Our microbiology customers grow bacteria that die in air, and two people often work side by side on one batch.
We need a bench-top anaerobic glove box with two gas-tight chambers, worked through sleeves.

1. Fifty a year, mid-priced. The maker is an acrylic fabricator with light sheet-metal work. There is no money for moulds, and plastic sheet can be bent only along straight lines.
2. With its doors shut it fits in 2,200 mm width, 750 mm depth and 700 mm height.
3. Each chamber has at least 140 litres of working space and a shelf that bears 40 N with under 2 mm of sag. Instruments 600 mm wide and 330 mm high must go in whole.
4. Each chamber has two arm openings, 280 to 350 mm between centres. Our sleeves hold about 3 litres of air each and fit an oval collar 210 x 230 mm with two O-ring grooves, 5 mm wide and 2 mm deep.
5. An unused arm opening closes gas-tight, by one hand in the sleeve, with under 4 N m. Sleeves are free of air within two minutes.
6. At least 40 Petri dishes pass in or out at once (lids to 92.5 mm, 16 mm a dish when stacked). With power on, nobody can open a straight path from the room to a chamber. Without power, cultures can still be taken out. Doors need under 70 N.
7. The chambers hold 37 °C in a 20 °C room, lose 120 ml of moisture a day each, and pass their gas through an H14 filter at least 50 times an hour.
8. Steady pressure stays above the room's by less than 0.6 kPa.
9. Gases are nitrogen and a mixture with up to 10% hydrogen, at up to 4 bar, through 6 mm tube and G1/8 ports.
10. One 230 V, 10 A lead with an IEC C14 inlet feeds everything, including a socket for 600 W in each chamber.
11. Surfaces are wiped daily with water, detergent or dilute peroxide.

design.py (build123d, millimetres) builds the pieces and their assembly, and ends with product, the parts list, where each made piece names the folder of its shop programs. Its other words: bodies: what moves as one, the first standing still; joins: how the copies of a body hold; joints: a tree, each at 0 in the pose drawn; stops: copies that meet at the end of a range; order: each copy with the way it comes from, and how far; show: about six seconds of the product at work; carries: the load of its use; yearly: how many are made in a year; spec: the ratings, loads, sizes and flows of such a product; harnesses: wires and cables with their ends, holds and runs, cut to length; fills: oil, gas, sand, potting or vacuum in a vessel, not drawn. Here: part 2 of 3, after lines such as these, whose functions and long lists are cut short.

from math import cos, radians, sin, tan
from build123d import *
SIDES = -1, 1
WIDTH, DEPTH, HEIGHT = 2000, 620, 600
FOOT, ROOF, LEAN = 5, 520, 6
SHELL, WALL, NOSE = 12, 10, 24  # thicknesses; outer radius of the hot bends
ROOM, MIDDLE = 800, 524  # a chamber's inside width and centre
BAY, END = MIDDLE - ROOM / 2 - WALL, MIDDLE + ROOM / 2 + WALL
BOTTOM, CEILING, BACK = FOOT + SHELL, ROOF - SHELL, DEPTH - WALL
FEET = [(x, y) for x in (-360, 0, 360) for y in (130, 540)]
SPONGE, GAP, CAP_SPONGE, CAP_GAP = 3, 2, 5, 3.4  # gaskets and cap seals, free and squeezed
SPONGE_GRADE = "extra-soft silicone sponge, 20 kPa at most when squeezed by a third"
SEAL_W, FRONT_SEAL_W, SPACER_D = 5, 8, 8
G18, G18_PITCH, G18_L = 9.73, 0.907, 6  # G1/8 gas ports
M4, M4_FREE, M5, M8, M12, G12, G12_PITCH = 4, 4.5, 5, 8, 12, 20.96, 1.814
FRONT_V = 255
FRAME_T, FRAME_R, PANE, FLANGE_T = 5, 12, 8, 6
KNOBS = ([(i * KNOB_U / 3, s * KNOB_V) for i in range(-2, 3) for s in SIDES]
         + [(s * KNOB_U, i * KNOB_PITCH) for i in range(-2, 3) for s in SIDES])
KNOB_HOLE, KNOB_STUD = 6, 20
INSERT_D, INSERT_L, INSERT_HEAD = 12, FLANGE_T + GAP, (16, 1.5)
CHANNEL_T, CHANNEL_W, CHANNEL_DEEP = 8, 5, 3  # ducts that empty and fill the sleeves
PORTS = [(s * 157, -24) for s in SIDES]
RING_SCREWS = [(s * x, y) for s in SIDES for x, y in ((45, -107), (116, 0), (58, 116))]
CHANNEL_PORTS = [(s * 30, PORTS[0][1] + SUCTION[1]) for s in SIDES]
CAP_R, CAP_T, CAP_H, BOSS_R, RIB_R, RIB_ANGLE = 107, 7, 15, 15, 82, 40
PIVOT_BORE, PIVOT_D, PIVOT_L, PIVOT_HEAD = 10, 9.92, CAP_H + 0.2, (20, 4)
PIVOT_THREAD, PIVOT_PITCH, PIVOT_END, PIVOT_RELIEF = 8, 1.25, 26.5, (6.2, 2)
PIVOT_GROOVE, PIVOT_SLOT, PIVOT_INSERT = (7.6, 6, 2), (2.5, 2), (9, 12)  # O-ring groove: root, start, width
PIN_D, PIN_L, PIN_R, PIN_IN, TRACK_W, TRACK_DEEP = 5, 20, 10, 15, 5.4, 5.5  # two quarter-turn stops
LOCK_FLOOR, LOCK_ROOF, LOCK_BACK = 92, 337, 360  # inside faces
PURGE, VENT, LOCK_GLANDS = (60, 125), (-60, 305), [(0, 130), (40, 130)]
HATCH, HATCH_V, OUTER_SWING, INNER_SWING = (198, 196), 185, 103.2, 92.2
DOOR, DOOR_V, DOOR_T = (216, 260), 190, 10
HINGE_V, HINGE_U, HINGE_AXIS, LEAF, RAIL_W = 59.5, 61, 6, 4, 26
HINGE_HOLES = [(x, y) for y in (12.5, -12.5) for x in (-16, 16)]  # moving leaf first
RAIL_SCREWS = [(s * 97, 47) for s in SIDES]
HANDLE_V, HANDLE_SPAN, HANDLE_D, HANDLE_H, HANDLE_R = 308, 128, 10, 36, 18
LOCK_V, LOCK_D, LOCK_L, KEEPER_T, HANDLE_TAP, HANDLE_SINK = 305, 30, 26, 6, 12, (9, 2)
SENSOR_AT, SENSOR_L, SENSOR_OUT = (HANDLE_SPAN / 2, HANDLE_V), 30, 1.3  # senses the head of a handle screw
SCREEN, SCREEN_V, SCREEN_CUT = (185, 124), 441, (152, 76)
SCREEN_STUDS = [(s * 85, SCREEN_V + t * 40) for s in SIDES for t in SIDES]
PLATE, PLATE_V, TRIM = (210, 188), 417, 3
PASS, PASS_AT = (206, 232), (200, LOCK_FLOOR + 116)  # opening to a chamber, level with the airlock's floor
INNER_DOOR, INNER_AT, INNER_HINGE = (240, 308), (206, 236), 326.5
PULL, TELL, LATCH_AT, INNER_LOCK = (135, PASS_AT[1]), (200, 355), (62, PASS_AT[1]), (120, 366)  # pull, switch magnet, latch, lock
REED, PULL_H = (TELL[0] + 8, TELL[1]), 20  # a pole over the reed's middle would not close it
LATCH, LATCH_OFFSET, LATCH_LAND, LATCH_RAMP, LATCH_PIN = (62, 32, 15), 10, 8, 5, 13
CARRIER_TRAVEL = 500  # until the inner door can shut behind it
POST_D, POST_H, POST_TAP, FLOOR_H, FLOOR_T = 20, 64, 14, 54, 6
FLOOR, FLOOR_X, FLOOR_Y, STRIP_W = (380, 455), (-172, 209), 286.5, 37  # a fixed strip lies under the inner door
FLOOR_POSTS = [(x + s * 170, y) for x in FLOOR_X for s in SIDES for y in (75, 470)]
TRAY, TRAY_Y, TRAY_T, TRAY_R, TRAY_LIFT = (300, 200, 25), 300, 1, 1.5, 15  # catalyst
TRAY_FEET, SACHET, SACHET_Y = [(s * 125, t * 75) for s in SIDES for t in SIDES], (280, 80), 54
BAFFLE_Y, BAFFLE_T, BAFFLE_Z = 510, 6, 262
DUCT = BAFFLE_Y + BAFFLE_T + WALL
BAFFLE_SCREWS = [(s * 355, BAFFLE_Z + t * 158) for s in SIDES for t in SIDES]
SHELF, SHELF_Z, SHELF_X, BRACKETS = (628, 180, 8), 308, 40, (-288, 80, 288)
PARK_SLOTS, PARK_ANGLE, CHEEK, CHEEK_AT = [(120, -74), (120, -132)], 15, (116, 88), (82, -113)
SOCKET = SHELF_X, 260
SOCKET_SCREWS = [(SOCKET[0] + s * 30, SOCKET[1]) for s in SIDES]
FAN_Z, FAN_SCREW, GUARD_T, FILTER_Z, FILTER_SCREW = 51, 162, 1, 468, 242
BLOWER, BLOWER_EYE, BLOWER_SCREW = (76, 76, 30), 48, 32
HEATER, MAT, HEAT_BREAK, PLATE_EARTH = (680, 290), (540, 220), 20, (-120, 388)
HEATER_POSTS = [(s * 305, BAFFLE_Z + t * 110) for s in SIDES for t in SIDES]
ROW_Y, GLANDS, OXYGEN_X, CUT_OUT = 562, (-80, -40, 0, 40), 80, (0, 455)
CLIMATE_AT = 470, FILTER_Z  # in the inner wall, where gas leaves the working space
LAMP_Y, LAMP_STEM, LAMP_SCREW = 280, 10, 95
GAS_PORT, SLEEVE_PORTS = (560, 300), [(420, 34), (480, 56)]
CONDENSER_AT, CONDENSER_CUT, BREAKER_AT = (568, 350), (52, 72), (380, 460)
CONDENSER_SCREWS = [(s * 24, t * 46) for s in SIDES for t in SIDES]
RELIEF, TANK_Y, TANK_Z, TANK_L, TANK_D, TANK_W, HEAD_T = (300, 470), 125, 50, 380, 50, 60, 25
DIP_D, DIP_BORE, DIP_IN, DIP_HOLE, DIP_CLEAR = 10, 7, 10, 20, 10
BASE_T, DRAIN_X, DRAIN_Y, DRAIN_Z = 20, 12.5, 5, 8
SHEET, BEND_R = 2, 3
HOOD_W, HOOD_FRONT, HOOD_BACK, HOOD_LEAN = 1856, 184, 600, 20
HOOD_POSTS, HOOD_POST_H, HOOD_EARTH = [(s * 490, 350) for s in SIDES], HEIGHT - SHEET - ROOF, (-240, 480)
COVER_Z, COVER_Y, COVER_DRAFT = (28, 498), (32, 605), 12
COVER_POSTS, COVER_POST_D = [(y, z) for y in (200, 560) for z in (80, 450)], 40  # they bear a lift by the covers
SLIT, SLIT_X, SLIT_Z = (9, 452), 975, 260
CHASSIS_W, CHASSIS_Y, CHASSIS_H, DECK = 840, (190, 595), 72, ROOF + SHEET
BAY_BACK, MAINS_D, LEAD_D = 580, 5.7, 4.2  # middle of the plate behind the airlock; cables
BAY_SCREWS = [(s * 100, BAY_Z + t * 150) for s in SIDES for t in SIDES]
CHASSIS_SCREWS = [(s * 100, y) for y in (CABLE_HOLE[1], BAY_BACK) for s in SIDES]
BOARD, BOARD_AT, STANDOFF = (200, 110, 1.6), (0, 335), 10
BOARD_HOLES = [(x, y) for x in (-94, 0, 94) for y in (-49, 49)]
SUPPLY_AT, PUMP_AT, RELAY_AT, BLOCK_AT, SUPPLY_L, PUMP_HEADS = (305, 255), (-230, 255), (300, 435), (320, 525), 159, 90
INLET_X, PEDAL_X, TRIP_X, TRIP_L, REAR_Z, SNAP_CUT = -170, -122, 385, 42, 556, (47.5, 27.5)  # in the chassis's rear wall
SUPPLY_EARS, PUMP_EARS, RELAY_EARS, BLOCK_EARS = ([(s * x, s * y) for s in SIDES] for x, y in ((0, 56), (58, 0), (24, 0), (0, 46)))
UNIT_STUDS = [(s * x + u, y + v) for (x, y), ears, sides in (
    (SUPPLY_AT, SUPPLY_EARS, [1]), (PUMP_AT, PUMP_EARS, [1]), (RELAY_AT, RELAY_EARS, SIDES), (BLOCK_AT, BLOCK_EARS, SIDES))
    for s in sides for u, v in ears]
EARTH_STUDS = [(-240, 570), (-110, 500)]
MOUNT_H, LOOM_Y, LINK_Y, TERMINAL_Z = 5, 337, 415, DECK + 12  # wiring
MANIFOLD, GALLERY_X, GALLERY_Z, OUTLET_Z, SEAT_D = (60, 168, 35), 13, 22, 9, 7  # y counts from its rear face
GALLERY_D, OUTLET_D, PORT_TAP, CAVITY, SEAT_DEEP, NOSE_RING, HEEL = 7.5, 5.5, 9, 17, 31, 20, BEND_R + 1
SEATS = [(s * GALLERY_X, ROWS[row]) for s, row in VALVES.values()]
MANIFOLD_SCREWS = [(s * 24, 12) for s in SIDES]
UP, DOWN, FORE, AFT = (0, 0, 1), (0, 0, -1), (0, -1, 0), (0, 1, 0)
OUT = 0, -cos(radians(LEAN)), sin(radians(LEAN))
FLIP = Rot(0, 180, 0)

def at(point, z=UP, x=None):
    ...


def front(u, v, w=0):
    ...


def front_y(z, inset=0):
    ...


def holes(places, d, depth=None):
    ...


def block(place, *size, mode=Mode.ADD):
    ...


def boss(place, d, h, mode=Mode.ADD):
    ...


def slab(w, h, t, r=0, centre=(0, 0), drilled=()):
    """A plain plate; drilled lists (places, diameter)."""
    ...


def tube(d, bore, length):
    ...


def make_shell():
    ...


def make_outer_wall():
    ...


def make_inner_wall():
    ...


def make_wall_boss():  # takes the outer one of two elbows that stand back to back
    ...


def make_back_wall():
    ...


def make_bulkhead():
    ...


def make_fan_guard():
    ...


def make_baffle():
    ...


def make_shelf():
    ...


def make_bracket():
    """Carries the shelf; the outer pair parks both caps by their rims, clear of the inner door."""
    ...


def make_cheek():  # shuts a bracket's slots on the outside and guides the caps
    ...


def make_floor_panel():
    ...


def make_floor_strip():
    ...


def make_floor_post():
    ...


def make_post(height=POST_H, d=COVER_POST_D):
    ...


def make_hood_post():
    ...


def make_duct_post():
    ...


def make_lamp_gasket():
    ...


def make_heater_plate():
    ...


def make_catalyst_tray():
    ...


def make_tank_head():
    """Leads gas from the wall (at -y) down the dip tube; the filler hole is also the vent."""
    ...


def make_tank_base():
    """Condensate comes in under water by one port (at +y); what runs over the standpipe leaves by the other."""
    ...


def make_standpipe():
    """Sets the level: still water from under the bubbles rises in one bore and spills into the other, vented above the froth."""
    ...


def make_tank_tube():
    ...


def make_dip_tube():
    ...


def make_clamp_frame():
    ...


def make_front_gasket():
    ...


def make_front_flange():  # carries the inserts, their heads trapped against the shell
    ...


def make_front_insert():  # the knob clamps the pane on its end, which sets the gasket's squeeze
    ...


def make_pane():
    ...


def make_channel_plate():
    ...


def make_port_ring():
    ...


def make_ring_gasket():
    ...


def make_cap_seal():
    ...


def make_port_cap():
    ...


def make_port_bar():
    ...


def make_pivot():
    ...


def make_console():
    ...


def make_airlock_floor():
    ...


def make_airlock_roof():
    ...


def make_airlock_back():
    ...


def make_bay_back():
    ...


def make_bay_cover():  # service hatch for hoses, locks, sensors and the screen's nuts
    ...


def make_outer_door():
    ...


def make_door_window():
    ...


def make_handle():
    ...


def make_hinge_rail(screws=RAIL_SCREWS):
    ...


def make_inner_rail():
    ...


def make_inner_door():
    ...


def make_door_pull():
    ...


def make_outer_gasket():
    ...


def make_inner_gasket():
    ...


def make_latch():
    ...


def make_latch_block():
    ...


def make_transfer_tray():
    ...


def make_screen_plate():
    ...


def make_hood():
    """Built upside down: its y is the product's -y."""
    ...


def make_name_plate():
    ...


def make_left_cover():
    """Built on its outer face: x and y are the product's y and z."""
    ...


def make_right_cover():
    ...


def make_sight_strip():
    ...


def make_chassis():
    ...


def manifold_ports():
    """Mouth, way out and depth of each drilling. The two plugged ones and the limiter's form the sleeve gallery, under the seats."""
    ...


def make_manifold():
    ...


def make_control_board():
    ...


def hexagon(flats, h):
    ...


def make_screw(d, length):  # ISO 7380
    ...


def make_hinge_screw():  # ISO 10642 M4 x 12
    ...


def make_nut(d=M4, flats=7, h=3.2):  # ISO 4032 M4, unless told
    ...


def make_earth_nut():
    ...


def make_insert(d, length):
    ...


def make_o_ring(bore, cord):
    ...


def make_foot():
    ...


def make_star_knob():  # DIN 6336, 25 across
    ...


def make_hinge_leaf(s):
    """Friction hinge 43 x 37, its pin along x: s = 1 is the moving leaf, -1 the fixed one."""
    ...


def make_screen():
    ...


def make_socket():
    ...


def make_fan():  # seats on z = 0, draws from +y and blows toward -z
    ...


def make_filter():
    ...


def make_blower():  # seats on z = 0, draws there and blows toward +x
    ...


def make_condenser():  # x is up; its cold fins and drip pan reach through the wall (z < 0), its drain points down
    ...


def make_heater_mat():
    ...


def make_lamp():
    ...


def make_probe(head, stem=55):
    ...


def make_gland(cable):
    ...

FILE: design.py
def make_fitting(kind):
    """G1/8 stud with a push-in mouth for 6 mm tube, "straight" or "elbow", or with a "relief" valve"""
    with BuildPart() as fitting:
        add(hexagon(13, 5))
        boss((0, 0), 12, 21)
        boss((0, 0, -G18_L), G18, G18_L)
        mouth = at((21, 0, 14), (1, 0, 0)) if kind == "elbow" else Pos(0, 0, 21)
        boss(mouth * Pos(0, 0, -21), 11, 21)
        holes([mouth], 6.2, 12)
        if kind != "relief":
            holes([mouth], 4, 21)
            Hole(2.1, 17)
    return fitting.part


def make_valve():  # a socket wrench passes over its coil
    with BuildPart() as valve:
        add(hexagon(17, 8))
        boss((0, 0, 8), 16, 21)
        boss((0, 0, -8), M12, 8)
        boss((0, 0, -22), SEAT_D - 0.1, 22)  # the nose has one port in its side and one in its end, with the O-ring between
        add(Pos(0, 0, -NOSE_RING - 0.7) * tube(M12, SEAT_D - 1.5, 1.4), mode=Mode.SUBTRACT)
    return valve.part


def make_plug():  # DIN 908 G1/8
    with BuildPart() as plug:
        boss((0, 0), 14, 3)
        boss((0, 0, -G18_L), G18, G18_L)
        add(Pos(0, 0, -2) * hexagon(5, 5), mode=Mode.SUBTRACT)
    return plug.part


def make_check_valve():
    with BuildPart() as valve:
        add(hexagon(24, 10))
        boss((0, 0), 22, 34)
        boss((0, 0, -9), G12, 9)
        holes([(0, 0, 34), (0, 0, -9)], 14, 12)
    return valve.part


def make_pedal_socket():
    with BuildPart() as socket:
        boss((0, 0), 10, 2)
        boss((0, 0, -8), M8, 8)
        boss((0, 0, -13), 6.5, 5)
        holes([(0, 0, 2)], 5.6, 9)
    return socket.part


def eared(ears, *size):
    """A unit's body on a strip with two holes for M4 studs"""
    with BuildPart() as unit:
        with BuildSketch():
            SlotCenterPoint((0, 0), ears[1], 14)
        extrude(amount=3)
        block((0, 0), *size)
        for x, y in ears:
            boss((x, y, 3), 14, size[2], Mode.SUBTRACT)
        holes(ears, M4_FREE)
    return unit.part


def make_supply():
    with BuildPart() as supply:
        add(eared(SUPPLY_EARS, SUPPLY_L, 97, 30))
        block((-SUPPLY_L / 2, 0, 20), 26, 97, 10, mode=Mode.SUBTRACT)  # terminals
    return supply.part


def make_pump():
    with BuildPart() as pump:
        add(eared(PUMP_EARS, 96, 50, 8))
        block((25, 0), 46, 50, 62)
        block((25, 0, 16), 46, PUMP_HEADS, 46)  # two opposed heads
        boss(at((-48, 0, 28), (1, 0, 0)), 42, 50)
        for x in 14, 36:
            boss(at((x, PUMP_HEADS / 2, 45), AFT), 11, 12)
    return pump.part


def snap_in(depth):
    """A unit that snaps into the chassis's rear wall, with a rocker"""
    with BuildPart() as unit:
        add(slab(51, 31, 3, 2))
        add(slab(SNAP_CUT[0] - 0.4, SNAP_CUT[1] - 0.4, -depth, 2.3))
        block((14, 0), 13, 19, 6)
        with BuildSketch(Plane.YZ):
            Polygon((13.2, -SHEET - 7), (14.4, -SHEET - 0.05), (13.2, -SHEET - 0.05), align=None)
            mirror(about=Plane.YZ)
        extrude(amount=4, both=True)
    return unit.part


def make_inlet():
    with BuildPart() as inlet:
        add(snap_in(24))
        block((-13.5, 0, -13.5), 16.6, 24.6, 17, mode=Mode.SUBTRACT)
        for x, y in (-15.5, -7), (-11.5, 0), (-15.5, 7):  # C14 pins
            block((x, y, -14), 4, 2, 15)
        for x in -14, 0, 14:
            block((x, 0, -32), 0.8, 4.8, 8)
    return inlet.part


def make_socket_breaker():
    with BuildPart() as breaker:
        add(snap_in(TRIP_L))
        boss((-12, 0), 7, 5)  # test button
    return breaker.part


def make_tie_mount():
    with BuildPart() as mount:
        add(slab(20, 20, 1.5, 2))
        block((0, 0), 10, 8, MOUNT_H)
        block((0, 0, 1.5), 6, 8, 2, mode=Mode.SUBTRACT)
    return mount.part


def make_dish():  # dish 90
    with BuildPart() as dish:
        boss((0, 0), 88, 14)
        boss((0, 0, 1), 86, 14, Mode.SUBTRACT)
    return dish.part


# ---- Places. Where there are two of a kind, the left one is first.

def inside(s, x, y, z, way=UP, along=(1, 0, 0)):
    """In chamber s, x outward from its middle."""
    return at((s * (MIDDLE + x), y, z), way, along)


def upright(s, x, t=WALL):
    """A plate drawn in y and z that reaches from x outward."""
    return at((x if s > 0 else -x - t, 0, 0), (1, 0, 0), AFT)


def on_wall(s, x, place, way=1, along=AFT):
    return at((s * x, *place), (s * way, 0, 0), along)


CHAMBERS = (1, -1), (2, 1)  # number, side
DOOR_W, INNER_X = GAP + DOOR_T, BAY + WALL
panels = [front(s * MIDDLE, FRONT_V, FLANGE_T) for s in SIDES]
ports = [panel * Pos(u, v, GAP + PANE) for panel in panels for u, v in PORTS]
caps = [port * Pos(0, 0, -PANE - CAP_GAP - CAP_T) for port in ports]
knobs = [panel * Pos(u, v, GAP + PANE + FRAME_T) for panel in panels for u, v in KNOBS]
latches = [on_wall(s, INNER_X + DOOR_W, LATCH_AT) for s in SIDES]
pivots = caps + [latch * Pos(0, 0, PIVOT_L) * FLIP for latch in latches]
rails = [front(0, HINGE_V)] + [on_wall(s, INNER_X, (INNER_HINGE, PASS_AT[1]), along=(0, 0, s)) for s in SIDES]
hinges = [rail * Pos(s * HINGE_U, 0, DOOR_W) for rail in rails for s in SIDES]
tanks = [at((s * (END + TANK_W / 2), TANK_Y, TANK_Z), UP, (0, -s, 0)) for s in SIDES]
manifold = Pos(0, CHASSIS_Y[1], DECK)
hood = at((0, 0, HEIGHT), DOWN, (1, 0, 0))
bases = [Pos(s * (END + TANK_W / 2), TANK_Y, TANK_Z - BASE_T) for s in SIDES]
condensers = [on_wall(s, END, CONDENSER_AT, along=UP) for s in SIDES]
heaters = [inside(s, 0, BACK - POST_H, 0, FORE) for s in SIDES]
trays = [inside(s, 0, TRAY_Y, BOTTOM + TRAY_LIFT) for s in SIDES]
cheeks = [inside(s, SHELF_X + x + t * (WALL + TRIM) / 2, BAFFLE_Y, SHELF_Z, (-1, 0, 0), FORE) * Location((*CHEEK_AT, -TRIM / 2), PARK_ANGLE)
          for s in SIDES for x, t in zip(BRACKETS[1:], SIDES)]
locks = [front(0, LOCK_V)] + [on_wall(s, INNER_X, INNER_LOCK) for s in SIDES]
seats = [manifold * Pos(x, y, MANIFOLD[2]) for x, y in SEATS]
earths = ([Pos(x, y, ROOF) for x, y in EARTH_STUDS] + [at((*HOOD_EARTH, HEIGHT), DOWN)]
          + [heater * Pos(*PLATE_EARTH, SHEET) * FLIP for heater in heaters])
dish = inside(-1, 215, 410, BOTTOM + FLOOR_H + FLOOR_T)
mouths = {name: manifold * at(mouth, way, DOWN) for name, (mouth, way, _) in manifold_ports().items()}
straights = {"pump": mouths["pump"]}
elbows = {name: place for name, place in mouths.items() if name.startswith(("gas", "purge", "sleeve"))}
elbows["airlock"] = at((PURGE[0], LOCK_BACK + WALL, PURGE[1]), AFT, UP)
SLEEVES = (1, -1, 1), (2, -1, 0), (3, 1, 0), (4, 1, 1)  # port, side, and which of the wall's two passages it takes
for k, s in CHAMBERS:
    elbows[f"chamber {k}"] = on_wall(s, BAY, GAS_PORT, -1, UP)
    straights |= {f"{name} {k}": bases[k - 1] * at((t * DRAIN_X, TANK_W / 2, DRAIN_Z), AFT, UP) for name, t in (("condensate", s), ("overflow", -s))}
for i, s, n in SLEEVES:
    elbows |= {f"bay {i}": on_wall(s, BAY - WALL, SLEEVE_PORTS[n], -1, UP), f"floor {i}": on_wall(s, INNER_X, SLEEVE_PORTS[n], 1, FORE),
               f"port {i}": panels[s > 0] * at((*CHANNEL_PORTS[1 - i % 2], GAP - CHANNEL_T), DOWN, FORE)}
mounts = {"pump": ("Chassis-1", at((-160, 215, DECK), UP, (1, 0, 0))), "supply": ("Chassis-1", at((220, 420, DECK), UP, FORE)),
          "console": ("Console-1", at((0, 180, CEILING), DOWN, FORE))}
for k, s in CHAMBERS:
    mounts |= {f"{name} {k}": (host, at((s * x, y, z), UP, along)) for name, host, x, y, z, along in (
        ("link", "Chassis-1", 120, LINK_Y, DECK, (1, 0, 0)), ("first", "Chassis-1", 160, LOOM_Y, DECK, (s, 0, 0)),
        ("second", "Chassis-1", 260, LOOM_Y, DECK, (s, 0, 0)), ("third", "Chassis-1", 405, LOOM_Y, DECK, (s, 0, 0)),
        ("last", f"Shell-{k}", MIDDLE + GLANDS[3], 470, ROOF, AFT))}
    mounts[f"duct {k}"] = f"Back wall-{k}", at((s * MIDDLE - 190, BACK, 250), FORE, DOWN)
    mounts[f"blower {k}"] = f"Back wall-{k}", at((s * MIDDLE - 100, BACK, 260), FORE, UP)
    mounts[f"condenser {k}"] = f"Back wall-{k}", inside(s, 230, BACK, 430, FORE, (s, 0, 0))


def rear(x):
    return at((x, CHASSIS_Y[1] + SHEET, REAR_Z), AFT, (1, 0, 0))


def copies(piece, places):
    return [place * piece for place in places]


if __name__ == "__main__":
    assembly = Compound(children=[
        *copies(make_shell(), [inside(s, 0, 0, 0) for s in SIDES]),  # Shell
        *copies(make_outer_wall(), [upright(s, END - WALL) for s in SIDES]),  # Outer wall
        *copies(make_inner_wall(), [upright(s, BAY) for s in SIDES]),  # Inner wall
        *copies(make_wall_boss(), [on_wall(s, BAY, port, -1) for s in SIDES for port in SLEEVE_PORTS]),  # Wall boss
        *copies(make_back_wall(), [inside(s, 0, DEPTH, 0, FORE) for s in SIDES]),  # Back wall
        *copies(make_bulkhead(), [inside(s, 0, DUCT, 0, FORE) for s in SIDES]),  # Bulkhead
        *copies(make_foot(), [inside(s, x, y, FOOT) for s in SIDES for x, y in FEET]),  # Foot
        *copies(make_front_insert(), [panel * Pos(u, v, -FLANGE_T) for panel in panels for u, v in KNOBS]),  # Insert
        *copies(make_floor_post(), [inside(s, x, y, BOTTOM) for s in SIDES for x, y in FLOOR_POSTS]),  # Floor post
        *copies(make_floor_panel(), [inside(s, x, FLOOR_Y, BOTTOM + FLOOR_H) for s in SIDES for x in FLOOR_X]),  # Floor panel
        *copies(make_floor_strip(), [inside(s, (STRIP_W - ROOM) / 2, FLOOR_Y, BOTTOM + FLOOR_H) for s in SIDES]),  # Floor strip
        *copies(make_catalyst_tray(), trays),  # Catalyst tray
        *copies(tube(M4, 0, 8), [tray * Pos(x, y, TRAY_T) * FLIP for tray in trays for x, y in TRAY_FEET]),  # Tray stud
        *copies(tube(12, M4, TRAY_LIFT), [tray * Pos(x, y) * FLIP for tray in trays for x, y in TRAY_FEET]),  # Tray foot
        *copies(slab(*SACHET, 18, 10), [tray * Pos(0, -SACHET_Y, TRAY_T) for tray in trays]),  # Catalyst
        *copies(slab(*SACHET, 14, 10), [tray * Pos(0, SACHET_Y, TRAY_T) for tray in trays]),  # Carbon sachet
        *copies(make_fan(), [inside(s, 0, DUCT, FAN_Z, AFT, (-1, 0, 0)) for s in SIDES]),  # Fan
        *copies(make_fan_guard(), [inside(s, 0, DUCT - WALL, FAN_Z, FORE) for s in SIDES]),  # Fan guard
        *copies(make_screw(4, 18), [inside(s, t * FAN_SCREW, DUCT - WALL - GUARD_T, FAN_Z, FORE) for s in SIDES for t in SIDES]),  # Fan screw
        *copies(make_blower(), [inside(s, 0, DUCT, FILTER_Z, AFT, (s, 0, 0)) for s in SIDES]),  # Filter blower
        *copies(make_screw(4, 18), [inside(s, t * BLOWER_SCREW, DUCT - WALL, FILTER_Z, FORE) for s in SIDES for t in SIDES]),  # Blower screw
        *copies(make_condenser(), condensers),  # Condenser
        *copies(make_screw(4, 16), [place * Pos(z, y, -WALL) * FLIP for place in condensers for y, z in CONDENSER_SCREWS]),  # Condenser screw
        *copies(make_duct_post(), [inside(s, x, BACK, z, FORE) for s in SIDES for x, z in HEATER_POSTS]),  # Duct post
        *copies(tube(10, M4_FREE, HEAT_BREAK), [inside(s, x, BACK - POST_H, z, AFT) for s in SIDES for x, z in HEATER_POSTS]),  # Ceramic spacer
        *copies(make_heater_plate(), heaters),  # Heater plate
        *copies(make_heater_mat(), [inside(s, 0, BACK - POST_H, BAFFLE_Z, AFT, (-1, 0, 0)) for s in SIDES]),  # Heater mat
        *copies(make_screw(4, 30), [inside(s, x, BACK - POST_H - SHEET, z, FORE) for s in SIDES for x, z in HEATER_POSTS]),  # Plate screw
        *copies(make_filter(), [inside(s, 0, DUCT - WALL, FILTER_Z, FORE) for s in SIDES]),  # Filter
        *copies(make_screw(4, 12), [inside(s, t * FILTER_SCREW, DUCT - WALL - 4, FILTER_Z, FORE) for s in SIDES for t in SIDES]),  # Filter screw
        *copies(make_baffle(), [inside(s, 0, BAFFLE_Y + (s > 0) * BAFFLE_T, 0, (0, -s, 0), (s, 0, 0)) for s in SIDES]),  # Baffle
        *copies(make_screw(4, 16), [inside(s, x, BAFFLE_Y, z, FORE) for s in SIDES for x, z in BAFFLE_SCREWS]),  # Baffle screw
        *copies(make_shelf(), [inside(s, SHELF_X, BAFFLE_Y - SHELF[1] / 2, SHELF_Z) for s in SIDES]),  # Shelf
        *copies(make_bracket(), [inside(s, SHELF_X + x + s * WALL / 2, BAFFLE_Y, SHELF_Z, (-1, 0, 0), FORE) for s in SIDES for x in BRACKETS]),  # Bracket
        *copies(make_cheek(), cheeks),  # Cheek
        *copies(make_socket(), [inside(s, SOCKET[0], BAFFLE_Y, SOCKET[1], FORE) for s in SIDES]),  # Socket
        *copies(make_screw(4, 16), [inside(s, x, BAFFLE_Y + BAFFLE_T, z, AFT) for s in SIDES for x, z in SOCKET_SCREWS]),  # Socket screw
        *copies(make_lamp(), [inside(s, 0, LAMP_Y, CEILING - GAP) for s in SIDES]),  # Lamp
        *copies(make_lamp_gasket(), [inside(s, 0, LAMP_Y, CEILING - GAP) for s in SIDES]),  # Lamp gasket
        *copies(tube(SPACER_D, 4.3, GAP), [inside(s, t * LAMP_SCREW, LAMP_Y, CEILING - GAP) for s in SIDES for t in SIDES]),  # Lamp spacer
        *copies(make_screw(4, 25), [inside(s, t * LAMP_SCREW, LAMP_Y, ROOF) for s in SIDES for t in SIDES]),  # Roof screw
        *copies(make_probe(26), [inside(s, OXYGEN_X, ROW_Y, ROOF) for s in SIDES]),  # Oxygen probe
        *copies(make_probe(18), [on_wall(s, BAY, CLIMATE_AT, -1) for s in SIDES]),  # Climate probe
        *copies(make_probe(18, 35), [inside(s, *CUT_OUT, ROOF) for s in SIDES]),  # Cut-out
        *copies(make_gland(MAINS_D), [inside(s, x, ROW_Y, ROOF) for s in SIDES for x in GLANDS[:2]]),  # Mains gland
        *copies(make_gland(LEAD_D), [inside(s, x, ROW_Y, ROOF) for s in SIDES for x in GLANDS[2:]] + [Pos(x, y, LOCK_ROOF + WALL) for x, y in LOCK_GLANDS]),  # Gland
        *copies(make_tank_base(), bases),  # Tank base
        *copies(make_standpipe(), [base * Pos(-s * DRAIN_X, 0, BASE_T) for base, s in zip(bases, SIDES)]),  # Standpipe
        *copies(make_tank_tube(), tanks),  # Tank tube
        *copies(make_tank_head(), [tank * Pos(0, 0, TANK_L) for tank in tanks]),  # Tank head
        *copies(make_dip_tube(), [tank * Pos(0, 0, DIP_CLEAR) for tank in tanks]),  # Dip tube
        *copies(make_check_valve(), [on_wall(s, END, RELIEF) for s in SIDES] + [at((VENT[0], LOCK_BACK + WALL, VENT[1]), AFT)]),  # Relief valve
        *copies(make_front_flange(), [panel * Pos(0, 0, -FLANGE_T) for panel in panels]),  # Front flange
        *copies(make_front_gasket(), panels),  # Front gasket
        *copies(make_pane(), [panel * Pos(0, 0, GAP) for panel in panels]),  # Pane
        *copies(make_channel_plate(), [panel * Pos(0, 0, GAP - CHANNEL_T) for panel in panels]),  # Channel plate
        *copies(make_check_valve(), [on_wall(s, END, BREAKER_AT) for s in SIDES]),  # Vacuum breaker
        *copies(make_clamp_frame(), [panel * Pos(0, 0, GAP + PANE) for panel in panels]),  # Clamp frame
        *copies(make_star_knob(), knobs),  # Star knob
        *copies(make_ring_gasket(), ports),  # Ring gasket
        *copies(tube(SPACER_D, 4.3, GAP), [port * Pos(x, y) for port in ports for x, y in RING_SCREWS]),  # Ring spacer
        *copies(make_port_ring(), [port * Pos(0, 0, GAP) for port in ports]),  # Port ring
        *copies(make_screw(4, 18), [port * Pos(x, y, -PANE) * FLIP for port in ports for x, y in RING_SCREWS]),  # Ring screw
        *copies(make_port_cap(), caps),  # Port cap
        *copies(make_cap_seal(), [cap * Pos(0, 0, CAP_T) for cap in caps]),  # Cap seal
        *copies(make_port_bar(), [cap * Pos(0, 0, PIVOT_L) for cap in caps]),  # Port bar
        *copies(tube(PIN_D, 0, PIN_L), [cap * Pos(s * PIN_R, 0, PIVOT_L + PIN_IN - PIN_L) for cap in caps for s in SIDES]),  # Stop pin
        *copies(tube(PIN_D, 0, PIN_L), [latch * Pos(LATCH_PIN, 0, PIN_IN - PIN_L) for latch in latches]),  # Latch pin
        *copies(make_pivot(), pivots),  # Pivot
        *copies(make_insert(*PIVOT_INSERT), [pivot * Pos(0, 0, PIVOT_L) * FLIP for pivot in pivots]),  # Pivot insert
        *copies(make_o_ring(7.5, 1.5), [pivot * Pos(0, 0, PIVOT_GROOVE[1] + PIVOT_GROOVE[2] / 2) for pivot in pivots]),  # O-ring
        Pos() * make_console(),  # Console-1
        Pos(0, 0, LOCK_FLOOR - WALL) * make_airlock_floor(),  # Airlock floor-1
        Pos(0, 0, LOCK_ROOF) * make_airlock_roof(),  # Airlock roof-1
        at((0, LOCK_BACK + WALL, 0), FORE, (1, 0, 0)) * make_airlock_back(),  # Airlock back-1
        at((0, BAY_BACK + WALL / 2, 0), FORE, (1, 0, 0)) * make_bay_back(),  # Bay back-1
        at((0, BAY_BACK + WALL / 2 + TRIM, 0), FORE, (1, 0, 0)) * make_bay_cover(),  # Bay cover-1
        *copies(make_screw(4, 12), [at((x, BAY_BACK + WALL / 2 + TRIM, z), AFT) for x, z in BAY_SCREWS]),  # Bay screw
        Pos(0, PASS_AT[0], LOCK_FLOOR) * make_transfer_tray(),  # Transfer tray-1
        front(0, HATCH_V) * make_outer_gasket(),  # Outer gasket-1
        front(0, 0, GAP) * make_outer_door(),  # Outer door-1
        front(0, 0, GAP) * make_door_window(),  # Door window-1
        front(0, HANDLE_V, DOOR_W) * make_handle(),  # Handle-1
        *copies(make_screw(4, 16), [front(s * HANDLE_SPAN / 2, HANDLE_V, GAP + 2) * FLIP for s in SIDES]),  # Handle screw
        *copies(tube(LOCK_D, 0, KEEPER_T), locks),  # Keeper
        *copies(tube(LOCK_D, 0, LOCK_L), [lock * Pos(0, 0, -LOCK_L) for lock in locks]),  # Lock magnet
        front(*SENSOR_AT, SENSOR_OUT - SENSOR_L) * tube(M8, 0, SENSOR_L),  # Door sensor-1
        rails[0] * make_hinge_rail(),  # Hinge rail-1
        *copies(make_screw(4, 20), [front(u, v, DOOR_W) for u, v in RAIL_SCREWS]),  # Rail screw
        *copies(make_inner_rail(), rails[1:]),  # Inner rail
        *copies(make_hinge_leaf(-1), hinges),  # Fixed leaf
        *copies(make_hinge_leaf(1), hinges),  # Moving leaf
        *copies(make_hinge_screw(), [hinge * Pos(x, y, LEAF) for hinge in hinges for x, y in HINGE_HOLES[:2]]),  # Door screw
        *copies(make_hinge_screw(), [hinge * Pos(x, y, LEAF) for hinge in hinges for x, y in HINGE_HOLES[2:]]),  # Hinge screw
        *copies(make_inner_gasket(), [on_wall(s, INNER_X, PASS_AT) for s in SIDES]),  # Inner gasket
        *copies(make_inner_door(), [upright(s, INNER_X + GAP, DOOR_T) for s in SIDES]),  # Inner door
        *copies(make_door_pull(), [on_wall(s, INNER_X + DOOR_W, PULL) for s in SIDES]),  # Door pull
        *copies(tube(6, 0, 10), [on_wall(s, INNER_X + GAP, TELL) for s in SIDES]),  # Door magnet
        *copies(slab(28, 14, 6, 1), [on_wall(s, BAY, REED, -1) for s in SIDES]),  # Reed sensor
        *copies(make_latch_block(), [on_wall(s, INNER_X, LATCH_AT) for s in SIDES]),  # Latch block
        *copies(make_latch(), latches),  # Latch
        front(0, 0) * make_screen_plate(),  # Screen plate-1
        front(0, 0, TRIM) * make_screen(),  # Screen-1
        front(0, SCREEN_V, TRIM + 3) * slab(162, 98, 1),  # Screen glass-1
        *copies(make_nut(), [front(u, v, -SHELL) * FLIP for u, v in SCREEN_STUDS]),  # Screen nut
        Pos(0, 0, ROOF) * make_chassis(),  # Chassis-1
        *copies(make_screw(4, 12), [Pos(x, y, DECK) for x, y in CHASSIS_SCREWS]),  # Chassis screw
        *copies(tube(M4, 0, 12), [Pos(x, y, ROOF) for x, y in UNIT_STUDS]),  # Stud
        *copies(make_nut(), [Pos(x, y, DECK + 3) for x, y in UNIT_STUDS]),  # Nut
        *copies(tube(M4, 0, 12), earths),  # Earth stud
        *copies(make_earth_nut(), [earth * Pos(0, 0, SHEET + 1) for earth in earths]),  # Earth nut
        *copies(tube(4.2, 3, STANDOFF), [Pos(x, BOARD_AT[1] + y, ROOF) for x, y in BOARD_HOLES]),  # Standoff
        Pos(*BOARD_AT, ROOF + STANDOFF) * make_control_board(),  # Control board-1
        *copies(make_screw(3, 6), [Pos(x, BOARD_AT[1] + y, ROOF + STANDOFF + BOARD[2]) for x, y in BOARD_HOLES]),  # Board screw
        Pos(*SUPPLY_AT, DECK) * make_supply(),  # Supply-1
        Pos(*PUMP_AT, DECK) * make_pump(),  # Pump-1
        *copies(eared(RELAY_EARS, 60, 45, 23), [Pos(s * RELAY_AT[0], RELAY_AT[1], DECK) for s in SIDES]),  # Relay
        *copies(eared(BLOCK_EARS, 22, 76, 22), [Pos(s * BLOCK_AT[0], BLOCK_AT[1], DECK) for s in SIDES]),  # Terminal block
        rear(INLET_X) * make_inlet(),  # Mains inlet-1
        *copies(make_socket_breaker(), [rear(s * TRIP_X) for s in SIDES]),  # Socket breaker
        rear(PEDAL_X) * make_pedal_socket(),  # Pedal socket-1
        rear(PEDAL_X) * Pos(0, 0, -SHEET) * FLIP * make_nut(M8, 13, 4),  # Pedal nut-1
        manifold * make_manifold(),  # Manifold-1
        *copies(make_screw(4, 10), [manifold * at((x, SHEET, z), AFT) for x, z in MANIFOLD_SCREWS]),  # Manifold screw
        *copies(make_valve(), seats[:6]),  # Valve
        *copies(make_valve(), seats[6:]),  # Sleeve valve
        *copies(make_o_ring(5.5, 1), [seat * Pos(0, 0, -NOSE_RING) for seat in seats]),  # Valve O-ring
        *copies(make_plug(), [mouths["plug 1"], mouths["plug 2"]]),  # Gallery plug
        mouths["limiter"] * make_fitting("relief"),  # Sleeve limiter-1
        *copies(make_fitting("straight"), [mouths["nitrogen"], mouths["mixture"]]),  # Gas inlet
        *copies(make_fitting("straight"), straights.values()),  # Straight fitting
        *copies(make_fitting("elbow"), elbows.values()),  # Elbow
        *copies(make_tie_mount(), [place for _, place in mounts.values()]),  # Tie mount
        *copies(make_hood_post(), [Pos(x, y, ROOF) for x, y in HOOD_POSTS]),  # Hood post
        hood * make_hood(),  # Hood-1
        hood * Pos(0, -HOOD_FRONT - SHEET - BEND_R, SHEET + BEND_R) * Rot(-90 - HOOD_LEAN, 0, 0) * Pos(0, -36, SHEET + BEND_R) * make_name_plate(),  # Name plate-1
        *copies(make_screw(4, 10), [Pos(x, y, HEIGHT) for x, y in HOOD_POSTS]),  # Hood screw
        *copies(make_post(), [on_wall(s, END, place) for s in SIDES for place in COVER_POSTS]),  # Cover post
        at((-WIDTH / 2, 0, 0), (1, 0, 0), AFT) * make_left_cover(),  # Left cover-1
        at((WIDTH / 2, 0, 0), (-1, 0, 0), FORE) * make_right_cover(),  # Right cover-1
        *copies(make_sight_strip(), [at((s * SLIT_X, front_y(SLIT_Z, COVER_Y[0]), SLIT_Z), OUT, (1, 0, 0)) for s in SIDES]),  # Sight strip
        *copies(make_screw(4, 10), [on_wall(s, WIDTH / 2, place) for s in SIDES for place in COVER_POSTS]),  # Cover screw
        dish * make_dish(),  # Dish-1
    ])


# ---- The product

def some(name, count, k=1):
    """The k-th set of count copies."""
    return [f"{name}-{i}" for i in range(count * (k - 1) + 1, count * k + 1)]


def point(place, x=0, y=0, z=0):
    return list((place * Pos(x, y, z)).position)


def made(material, finish, *names, **more):
    return {n: {"folder": n.lower().replace(" ", "_"), "material": material, "finish": finish, **more} for n in names}


def standard(size, *names):
    return {n: {"bought": size, "material": "stainless steel 304", "finish": "stainless steel"} for n in names}

def unit(kind, material, finish, grams, *threads):
    return {"bought": kind, "material": material, "finish": finish, "grams": grams, "threads": list(threads)}


def thread(male, d, pitch, z0, z1, x=0, y=0):
    return {"male": male, "d": d, "pitch": pitch, "from": [x, y, z0], "to": [x, y, z1]}


def put(names, way=UP, travel=60):
    return {"put": [names] if isinstance(names, str) else names, "from": way, "travel": travel}


def group(name, first, *steps):
    return {"group": name, "steps": [{"put": [first]}, *steps]}


def joined(how, base, *names):
    return [[name, base, how] for name in names]


def mounts_on(*hosts):
    return [f"Tie mount-{i}" for i, (host, _) in enumerate(mounts.values(), 1) if host in hosts]


def fittings(*names):
    return [f"{piece}-{i}" for piece, places in (("Elbow", elbows), ("Straight fitting", straights)) for i, name in enumerate(places, 1) if name in names]


WHITE, BLUE, BLACK = "#f2f2ee plastic", "#8db8ec plastic", "#202026 plastic"
IN = tuple(-c for c in OUT)
HINGE = "adjustable torque hinge 43 x 37, 1.4 N m, for M4"
TOUCH = "touch panel 7 inch, 24 V 6 W, RS-485, USB log and voice alarm"  # its USB port isn't led outside
# Fittings, valves, glands and probes come with a sealing ring under the hexagon, the pump with its mounts; not drawn
G18_STUD, G12_STUD, M12_STUD = thread(True, G18, G18_PITCH, 0, -G18_L), thread(True, G12, G12_PITCH, 0, -9), thread(True, M12, 1.5, 0, -8)

pieces = {
    **made("acrylic", WHITE, "Shell", "Outer wall", "Inner wall", "Back wall", "Bulkhead", "Floor post", "Floor panel", "Baffle",
           "Shelf", "Bracket", "Console", "Airlock floor", "Airlock roof", "Airlock back", "Bay back", "Transfer tray",
           "Outer door", "Hinge rail", "Inner rail", "Hood post", "Duct post", "Latch block", "Door pull", "Front flange", "Wall boss",
           "Floor strip", "Cheek", "Bay cover"),
    **made("acrylic", WHITE, "Cover post", folder="post"),
    **made("acrylic", "clear", "Pane", "Door window", "Inner door", "Tank base", "Tank tube", "Tank head", "Dip tube", "Standpipe"),
    **made("acrylic", BLUE, "Channel plate", "Screen plate", "Name plate", "Sight strip"),
    **made("acetal (POM)", BLACK, "Port ring", "Port bar", "Latch"),
    **made("acrylic", BLACK, "Port cap"),
    # sponge is drawn at its free thickness
    **made("foam", "light grey rubber", "Front gasket", "Outer gasket", "Inner gasket", "Lamp gasket", grade=SPONGE_GRADE),
    **made("foam", "black rubber", "Ring gasket", "Cap seal", grade=SPONGE_GRADE),
    **made("aluminium 5052-H32", "#f2f2ee paint", "Hood", "Left cover", "Right cover"),
    **made("aluminium 5052-H32", "#e4e4e0 paint", "Clamp frame"),
    **made("aluminium 5052-H32", "aluminium", "Chassis", "Heater plate"),
    **made("aluminium 6061-T6", "aluminium", "Manifold"),
    **made("stainless steel 304", "stainless steel", "Catalyst tray", "Fan guard"),
    **made("brass C360", "brass", "Insert", threads=[thread(False, M5, 0.8, INSERT_L, 0)]),
    **made("stainless steel 316", "stainless steel", "Pivot", threads=[thread(True, PIVOT_THREAD, PIVOT_PITCH, PIVOT_END, PIVOT_L)]),
    **made("mild steel S235", "black paint", "Handle"),
    **made("FR4", "green", "Control board"),
    **standard("ISO7380 M3x6", "Board screw"),
    **standard("ISO7380 M4x10", "Manifold screw", "Hood screw", "Cover screw"),
    **standard("ISO7380 M4x12", "Filter screw", "Chassis screw", "Bay screw"),
    **standard("ISO7380 M4x16", "Condenser screw", "Baffle screw", "Socket screw", "Handle screw"),
    **standard("ISO7380 M4x18", "Ring screw", "Fan screw", "Blower screw"),
    **standard("ISO7380 M4x20", "Rail screw"),
    **standard("ISO7380 M4x25", "Roof screw"),
    **standard("ISO7380 M4x30", "Plate screw"),
    **standard("ISO10642 M4x12", "Door screw", "Hinge screw"),
    **standard("ISO4032 M4", "Nut", "Screen nut"),
    **standard("ISO4035 M8x1", "Pedal nut"),
    **standard("STUD M4x8", "Tray stud"),
    **standard("STUD M4x12", "Stud", "Earth stud"),
    **standard("STANDOFF M3x10", "Standoff"),
    **{name: unit("grooved pin 5 x 20, half-length taper grooves, to ISO 8745", "stainless steel 303", "stainless steel", 3) for name in ("Stop pin", "Latch pin")},
    **{name: unit("round spacer M4 x 2, bore 4.3, outside 8, nylon", "pa6", WHITE, 0.1) for name in ("Ring spacer", "Lamp spacer")},
    "Ceramic spacer": unit("round spacer M4 x 20, bore 4.5, outside 10, steatite", "steatite ceramic", "white", 3.4),
    "Pivot insert": {"bought": "INSERT M8x12"},
    "Tray foot": unit("round standoff M4 x 15, outside 12, steatite", "steatite ceramic", "white", 4, thread(False, M4, 0.7, 0, TRAY_LIFT)),
    "Pedal socket": {"bought": "JACK 5.5x2.1"},  # takes the foot switch that runs the sleeves' cycle
    "Valve O-ring": {"bought": "ORING 5.5x1", "material": "rubber FKM"},
    "Foot": {"bought": "FOOT 40x5"},
    "O-ring": {"bought": "ORING 7.5x1.5", "material": "rubber EPDM"},
    "Door magnet": {"bought": "MAGNET 6x10", "material": "samarium cobalt"},  # hydrogen crumbles neodymium
    "Earth nut": unit("serrated flange lock nut M4, class 8, zinc plated", "steel", "zinc steel", 1.5, thread(False, M4, 0.7, 0, 4.6)),
    "Star knob": unit("star knob 25, M5x20 stud, DIN 6336", "pa6, glass-filled", "black plastic", 10, thread(True, 5, 0.8, 0, -KNOB_STUD)),
    "Fixed leaf": unit(HINGE, "acetal", "black plastic", 12),
    "Moving leaf": unit(HINGE, "acetal", "black plastic", 6),
    # an inner door is held unless the outer one is shut and the airlock purged, the outer one unless both inner ones are shut
    "Lock magnet": unit("holding electromagnet 30 x 26, 200 N, 24 V 3 W, potted, with terminals", "steel", "nickel", 120),
    "Door sensor": unit("inductive sensor M8 x 1, non-flush, 4 mm, NPN open collector, 24 V 0.2 W, with cable", "stainless steel 303", "stainless steel", 12,
                        thread(True, M8, 1, SENSOR_L, 0)),
    "Keeper": unit("armature disc 30 x 6", "steel", "nickel", 33),
    "Reed sensor": unit("reed proximity sensor, flat, self-adhesive, with leads", "abs", "black plastic", 5),
    "Screen": unit(TOUCH, "pc-abs v0", "black plastic", 450, *[thread(True, M4, 0.7, -4, -22, u, v) for u, v in SCREEN_STUDS]),
    "Screen glass": unit(TOUCH, "glass", "#c4def4 plastic", 40),
    "Socket": unit("surface socket outlet 86, 230 V 10 A, with lead", "pc v0", WHITE, 120,
                   *[thread(False, M4, 0.7, 0, 12, x - SOCKET[0]) for x, _ in SOCKET_SCREWS]),
    "Fan": unit("tangential fan 300 x 48, brushless, 24 V 6 W, 110 m3/h", "aluminium", "black paint", 520,
                *[thread(False, M4, 0.7, 0, 10, s * FAN_SCREW) for s in SIDES]),
    "Filter": unit("H14 filter cassette 460 x 70 x 40 with gasket", "abs", WHITE, 250),
    # the loaded filter takes 150 Pa at 14 m3/h, which is 60 changes of a chamber's gas an hour
    "Filter blower": unit("radial blower 76 x 30, brushless, 24 V 5 W, 14 m3/h at 160 Pa", "pbt", "black plastic", 90,
                          *[thread(False, M4, 0.7, 0, 10, s * BLOWER_SCREW) for s in SIDES]),
    "Condenser": unit("through-wall Peltier dehumidifier 24 V 18 W, 150 ml a day at 37 C, with fan, drip pan, terminals and flange gasket", "aluminium", "aluminium", 480,
                      *[thread(False, M4, 0.7, 0, 8, z, y) for y, z in CONDENSER_SCREWS]),
    "Heater mat": unit("silicone heating mat 230 V 200 W, earthed, self-adhesive, with thermostat 80 C and thermal fuse 98 C", "silicone", "#d2571e plastic", 300),
    "Cut-out": unit("screw-in thermal cut-out M12, 230 V 10 A, opens at 50 C, reset by hand, double insulated", "pps", "black plastic", 25, M12_STUD),
    "Lamp": unit("LED bar lamp 24 V 6 W, IP67, terminals in its stem", "pc", WHITE, 180, *[thread(False, M4, 0.7, 0, -13, s * LAMP_SCREW) for s in SIDES]),
    "Oxygen probe": unit("oxygen sensor 0 to 25 %, M12, 24 V 0.5 W, RS-485", "stainless steel 316", "stainless steel", 80, M12_STUD),
    # the controller closes a chamber's mixture valve at 3 % hydrogen or when this signal is lost
    "Climate probe": unit("thermal-conductivity hydrogen sensor 0 to 10 %, for moist gas without oxygen, also for temperature, humidity and pressure, M12, 24 V 1 W, RS-485",
                          "stainless steel 316", "stainless steel", 60, M12_STUD),
    "Catalyst": unit("palladium catalyst in a mesh sachet", "alumina", "dark grey", 300),
    "Carbon sachet": unit("activated carbon sachet", "carbon", "black", 150),
    "Mains gland": unit("cable gland M12 x 1.5 for cable 5.7, IP68", "pa6", "light grey plastic", 4, M12_STUD),
    "Gland": unit("cable gland M12 x 1.5 for cable 4.2, IP68", "pa6", "light grey plastic", 4, M12_STUD),
    "Relief valve": unit("check valve G1/2, opens at 0.7 kPa", "pvdf", WHITE, 25, G12_STUD),
    "Vacuum breaker": unit("check valve G1/2, opens toward its thread at 0.5 kPa", "pvdf", WHITE, 25, G12_STUD),
    "Sleeve limiter": unit("pressure and vacuum relief valve G1/8, opens at 30 kPa and at 7 kPa of suction", "pvdf", WHITE, 6, G18_STUD),
    "Gallery plug": unit("screw plug G1/8 to DIN 908, hexagon socket 5", "stainless steel 316", "stainless steel", 6, G18_STUD),
    "Straight fitting": unit("push-in fitting G1/8, 6 mm tube, 10 bar", "pbt", "light grey plastic", 7, G18_STUD),
    "Gas inlet": unit("push-in fitting G1/8, 6 mm tube, with membrane filter, 10 bar", "stainless steel 316", "stainless steel", 14, G18_STUD),
    "Elbow": unit("push-in elbow G1/8, 6 mm tube, swivelling, 10 bar", "pbt", "light grey plastic", 10, G18_STUD),
    **{name: unit(f"cartridge solenoid valve 2/2, closed at rest, M12, {rating}, 24 V 2 W", "stainless steel 316", "black plastic", 55, M12_STUD)
       for name, rating in (("Valve", "orifice 1.0, 6 bar"), ("Sleeve valve", "orifice 3.5, 0.5 bar either way"))},
    "Pump": unit("twin-head diaphragm vacuum pump 24 V 20 W, 40 L/min, on rubber mounts", "aluminium", "dark grey plastic", 600),
    "Supply": unit("enclosed power supply 230 V to 24 V 156 W, with mounting ears", "aluminium", "aluminium", 480),
    "Relay": unit("solid state relay 230 V 10 A, control 24 V, finger-safe", "pbt", "black plastic", 100),
    "Terminal block": unit("distribution terminal block 230 V 16 A, L, N, PE and two switched L, finger-safe", "pa6 v0", "light grey plastic", 50),
    "Mains inlet": unit("IEC C14 inlet with switch and 10 A time-lag fuse, snap-in for 2 mm", "pa6 v0", "black plastic", 25),
    "Socket breaker": unit("residual current circuit breaker 230 V 3 A, 10 mA, two-pole, with earth terminal, snap-in for 2 mm", "pa6 v0", "black plastic", 70),
    "Tie mount": unit("cable tie mount 20 x 20, self-adhesive", "abs", WHITE, 1),
    "Dish": {**unit("Petri dish 90", "PS", "clear", 9), "prop": True},
}

# "glue" is solvent cement between acrylic pieces, epoxy on magnets and front inserts, and the adhesive back of gaskets, feet, mats, sensors and mounts
# "press" is a knurled insert set hot, a self-clinching stud or standoff, or a grooved pin, all drawn plain
joins = [
    *joined("glue", "Console-1", "Airlock floor-1", "Airlock roof-1", "Outer gasket-1"),
    *joined("glue", "Airlock back-1", "Airlock floor-1", "Airlock roof-1"),
    *joined("press", "Chassis-1", *some("Stud", len(UNIT_STUDS)), *some("Earth stud", 2), *some("Standoff", 6)),
    # bedded in epoxy with the door shut on 2 mm shims, which sets the magnet's face and seals its hole
    ["Lock magnet-1", "Console-1", "glue"], ["Keeper-1", "Outer door-1", "glue"],
    ["Door sensor-1", "Console-1", "glue"],  # set in thread sealant, to switch only while the gasket is squeezed
    *[[f"Pivot-{i}", f"Pivot insert-{i}", "glue"] for i in range(1, len(pivots) + 1)],  # thread-locking adhesive
    ["Door window-1", "Outer door-1", "glue"], ["Screen glass-1", "Screen-1", "glue"],
    *joined("snap", "Chassis-1", "Mains inlet-1", *some("Socket breaker", 2)), ["Earth stud-3", "Hood-1", "press"],
    *[[f"Tie mount-{i}", host, "glue"] for i, (host, _) in enumerate(mounts.values(), 1)],
    # acrylic on aluminium: elastic foam tape
    ["Name plate-1", "Hood-1", "glue"], ["Sight strip-1", "Left cover-1", "glue"], ["Sight strip-2", "Right cover-1", "glue"],
]
bodies = {
    "frame": [],
    "outer door": ["Outer door-1", "Door window-1", "Handle-1", "Keeper-1", *some("Handle screw", 2), *some("Moving leaf", 2), *some("Door screw", 4)],
    "tray": ["Transfer tray-1"], "dish": ["Dish-1"], "knob": ["Star knob-2"],
}
joints = [
    {"name": "outer door", "type": "hinge", "on": "frame", "moves": "outer door", "at": point(hinges[0], z=HINGE_AXIS), "axis": (1, 0, 0),
     "range": [0, OUTER_SWING], "holds_by": ["Moving leaf-1", "Fixed leaf-1"]},  # until the handle lies on the bench
    # the tray slides into the other chamber and out of the hatch alike; it and the dish are then carried by hand
    {"name": "tray", "type": "slide", "on": "frame", "moves": "tray", "at": (0, PASS_AT[0], LOCK_FLOOR), "axis": (-1, 0, 0),
     "range": [0, CARRIER_TRAVEL], "loose": True, "after": {"latch 1": 90, "inner door 1": 90}},
    {"name": "dish", "type": "slide", "on": "frame", "moves": "dish", "at": point(dish), "axis": UP, "range": [0, 50], "loose": True},
    # all forty knobs unscrew like this one, and then the fronts lift off
    {"name": "knob", "type": "screw", "on": "frame", "moves": "knob", "at": point(knobs[1]), "axis": OUT, "pitch": 0.8, "range": [0, 3150], "comes_out": True},
]
stops = [{"joint": "outer door", "at": 0, "between": ["Keeper-1", "Lock magnet-1"]},
         {"joint": "knob", "at": 0, "between": ["Star knob-2", "Clamp frame-1"]}]

for k, cap in enumerate(caps, 1):
    joins += [[f"Cap seal-{k}", f"Port cap-{k}", "glue"], *joined("press", f"Port bar-{k}", f"Pivot insert-{k}", *some("Stop pin", 2, k))]
    bodies[f"cap {k}"] = [f"Port cap-{k}", f"Cap seal-{k}"]
    bodies[f"bar {k}"] = [f"Port bar-{k}", *some("Stop pin", 2, k), f"Pivot insert-{k}", f"Pivot-{k}", f"O-ring-{k}"]
    # once its ribs have left the pane, the hand carries the cap to its brackets
    # a locked bar or latch is also held by the friction that its seal's squeeze causes
    joints += [{"name": f"cap {k}", "type": "slide", "on": "frame", "moves": f"cap {k}", "at": point(cap), "axis": IN, "range": [0, 60],
                "comes_out": True, "after": {f"bar {k}": 90}, "holds_by": [f"Port bar-{k}", f"Port ring-{k}"]},
               {"name": f"bar {k}", "type": "hinge", "on": f"cap {k}", "moves": f"bar {k}", "at": point(cap), "axis": IN, "range": [0, 90],
                "holds_by": [f"O-ring-{k}", f"Port cap-{k}"]}]
    stops += [{"joint": f"bar {k}", "at": end, "between": [f"Stop pin-{2 * k}", f"Port cap-{k}"]} for end in (0, 90)]
    stops += [{"joint": f"cap {k}", "at": 0, "between": [f"Cap seal-{k}", f"Pane-{(k + 1) // 2}"]}]

for k, s in CHAMBERS:
    shell, inner, outer = f"Shell-{k}", f"Inner wall-{k}", f"Outer wall-{k}"
    joins += [
        *joined("glue", shell, inner, outer, f"Back wall-{k}", f"Bulkhead-{k}", f"Front flange-{k}", f"Hood post-{k}",
                *some("Foot", 6, k), *some("Floor post", 8, k)),
        *joined("glue", f"Front flange-{k}", f"Front gasket-{k}", *some("Insert", 20, k)),
        [f"Pivot insert-{k + 4}", f"Latch block-{k}", "press"], [f"Latch pin-{k}", f"Latch-{k}", "press"],
        [f"Earth stud-{k + 3}", f"Heater plate-{k}", "press"], *joined("press", f"Catalyst tray-{k}", *some("Tray stud", 4, k)),
        *joined("glue", inner, f"Back wall-{k}", f"Bulkhead-{k}", f"Inner rail-{k}", f"Inner gasket-{k}", f"Latch block-{k}", f"Reed sensor-{k}",
                *some("Wall boss", 2, k), f"Floor strip-{k}", f"Lock magnet-{k + 1}",
                "Console-1", "Airlock floor-1", "Airlock roof-1", "Airlock back-1", "Bay back-1"),
        *joined("glue", outer, f"Back wall-{k}", f"Bulkhead-{k}", f"Tank head-{k}", f"Tank base-{k}", *some("Cover post", 4, k)),
        *joined("glue", f"Tank head-{k}", f"Dip tube-{k}", f"Tank tube-{k}"), *joined("glue", f"Tank base-{k}", f"Tank tube-{k}", f"Standpipe-{k}"),
        *joined("glue", f"Back wall-{k}", *some("Duct post", 4, k)),
        *joined("glue", f"Baffle-{k}", f"Shelf-{k}", *some("Bracket", 3, k)), *joined("glue", f"Shelf-{k}", *some("Bracket", 3, k)),
        *[[cheek, bracket, "glue"] for cheek, bracket in zip(some("Cheek", 2, k), some("Bracket", 3, k)[1:])],
        [f"Heater mat-{k}", f"Heater plate-{k}", "glue"], [f"Channel plate-{k}", f"Pane-{k}", "glue"],
        *joined("glue", f"Inner door-{k}", f"Door magnet-{k}", f"Door pull-{k}", f"Keeper-{k + 1}"),
        *joined("rests", shell, *some("Tray foot", 4, k)), *joined("rests", f"Catalyst tray-{k}", f"Catalyst-{k}", f"Carbon sachet-{k}"),
        *[[panel, post, "rests"] for i, panel in enumerate(some("Floor panel", 2, k)) for post in some("Floor post", 4, 2 * k - 1 + i)],
    ]
    leaves = [f"Moving leaf-{2 * k + 1}", f"Fixed leaf-{2 * k + 1}"]
    bodies[f"inner door {k}"] = [f"Inner door-{k}", f"Door pull-{k}", f"Door magnet-{k}", f"Keeper-{k + 1}",
                                 *some("Moving leaf", 2, k + 1), *some("Door screw", 4, k + 1)]
    bodies[f"latch {k}"] = [f"Latch-{k}", f"Latch pin-{k}"]
    joints += [{"name": f"latch {k}", "type": "hinge", "on": "frame", "moves": f"latch {k}", "at": point(latches[k - 1]), "axis": (s, 0, 0),
                "range": [0, 90], "holds_by": [f"O-ring-{k + 4}", f"Latch-{k}"]},
               {"name": f"inner door {k}", "type": "hinge", "on": "frame", "moves": f"inner door {k}", "at": point(hinges[2 * k], z=HINGE_AXIS),
                "axis": (0, 0, s), "range": [0, INNER_SWING], "after": {f"latch {k}": 90}, "holds_by": leaves}]
    stops += [{"joint": f"inner door {k}", "at": 0, "between": [f"Inner door-{k}", f"Inner gasket-{k}"]},
              {"joint": f"inner door {k}", "at": INNER_SWING, "between": [f"Inner door-{k}", f"Shelf-{k}"]}]
    stops += [{"joint": f"latch {k}", "at": end, "between": [f"Latch pin-{k}", f"Latch block-{k}"]} for end in (0, 90)]


def hang(door, way):
    """Both hinges of door 1, 2 or 3, and their screws."""
    return [*[put([f"Fixed leaf-{i}", f"Moving leaf-{i}"], way) for i in (2 * door - 1, 2 * door)],
            put(some("Door screw", 4, door) + some("Hinge screw", 4, door), way)]
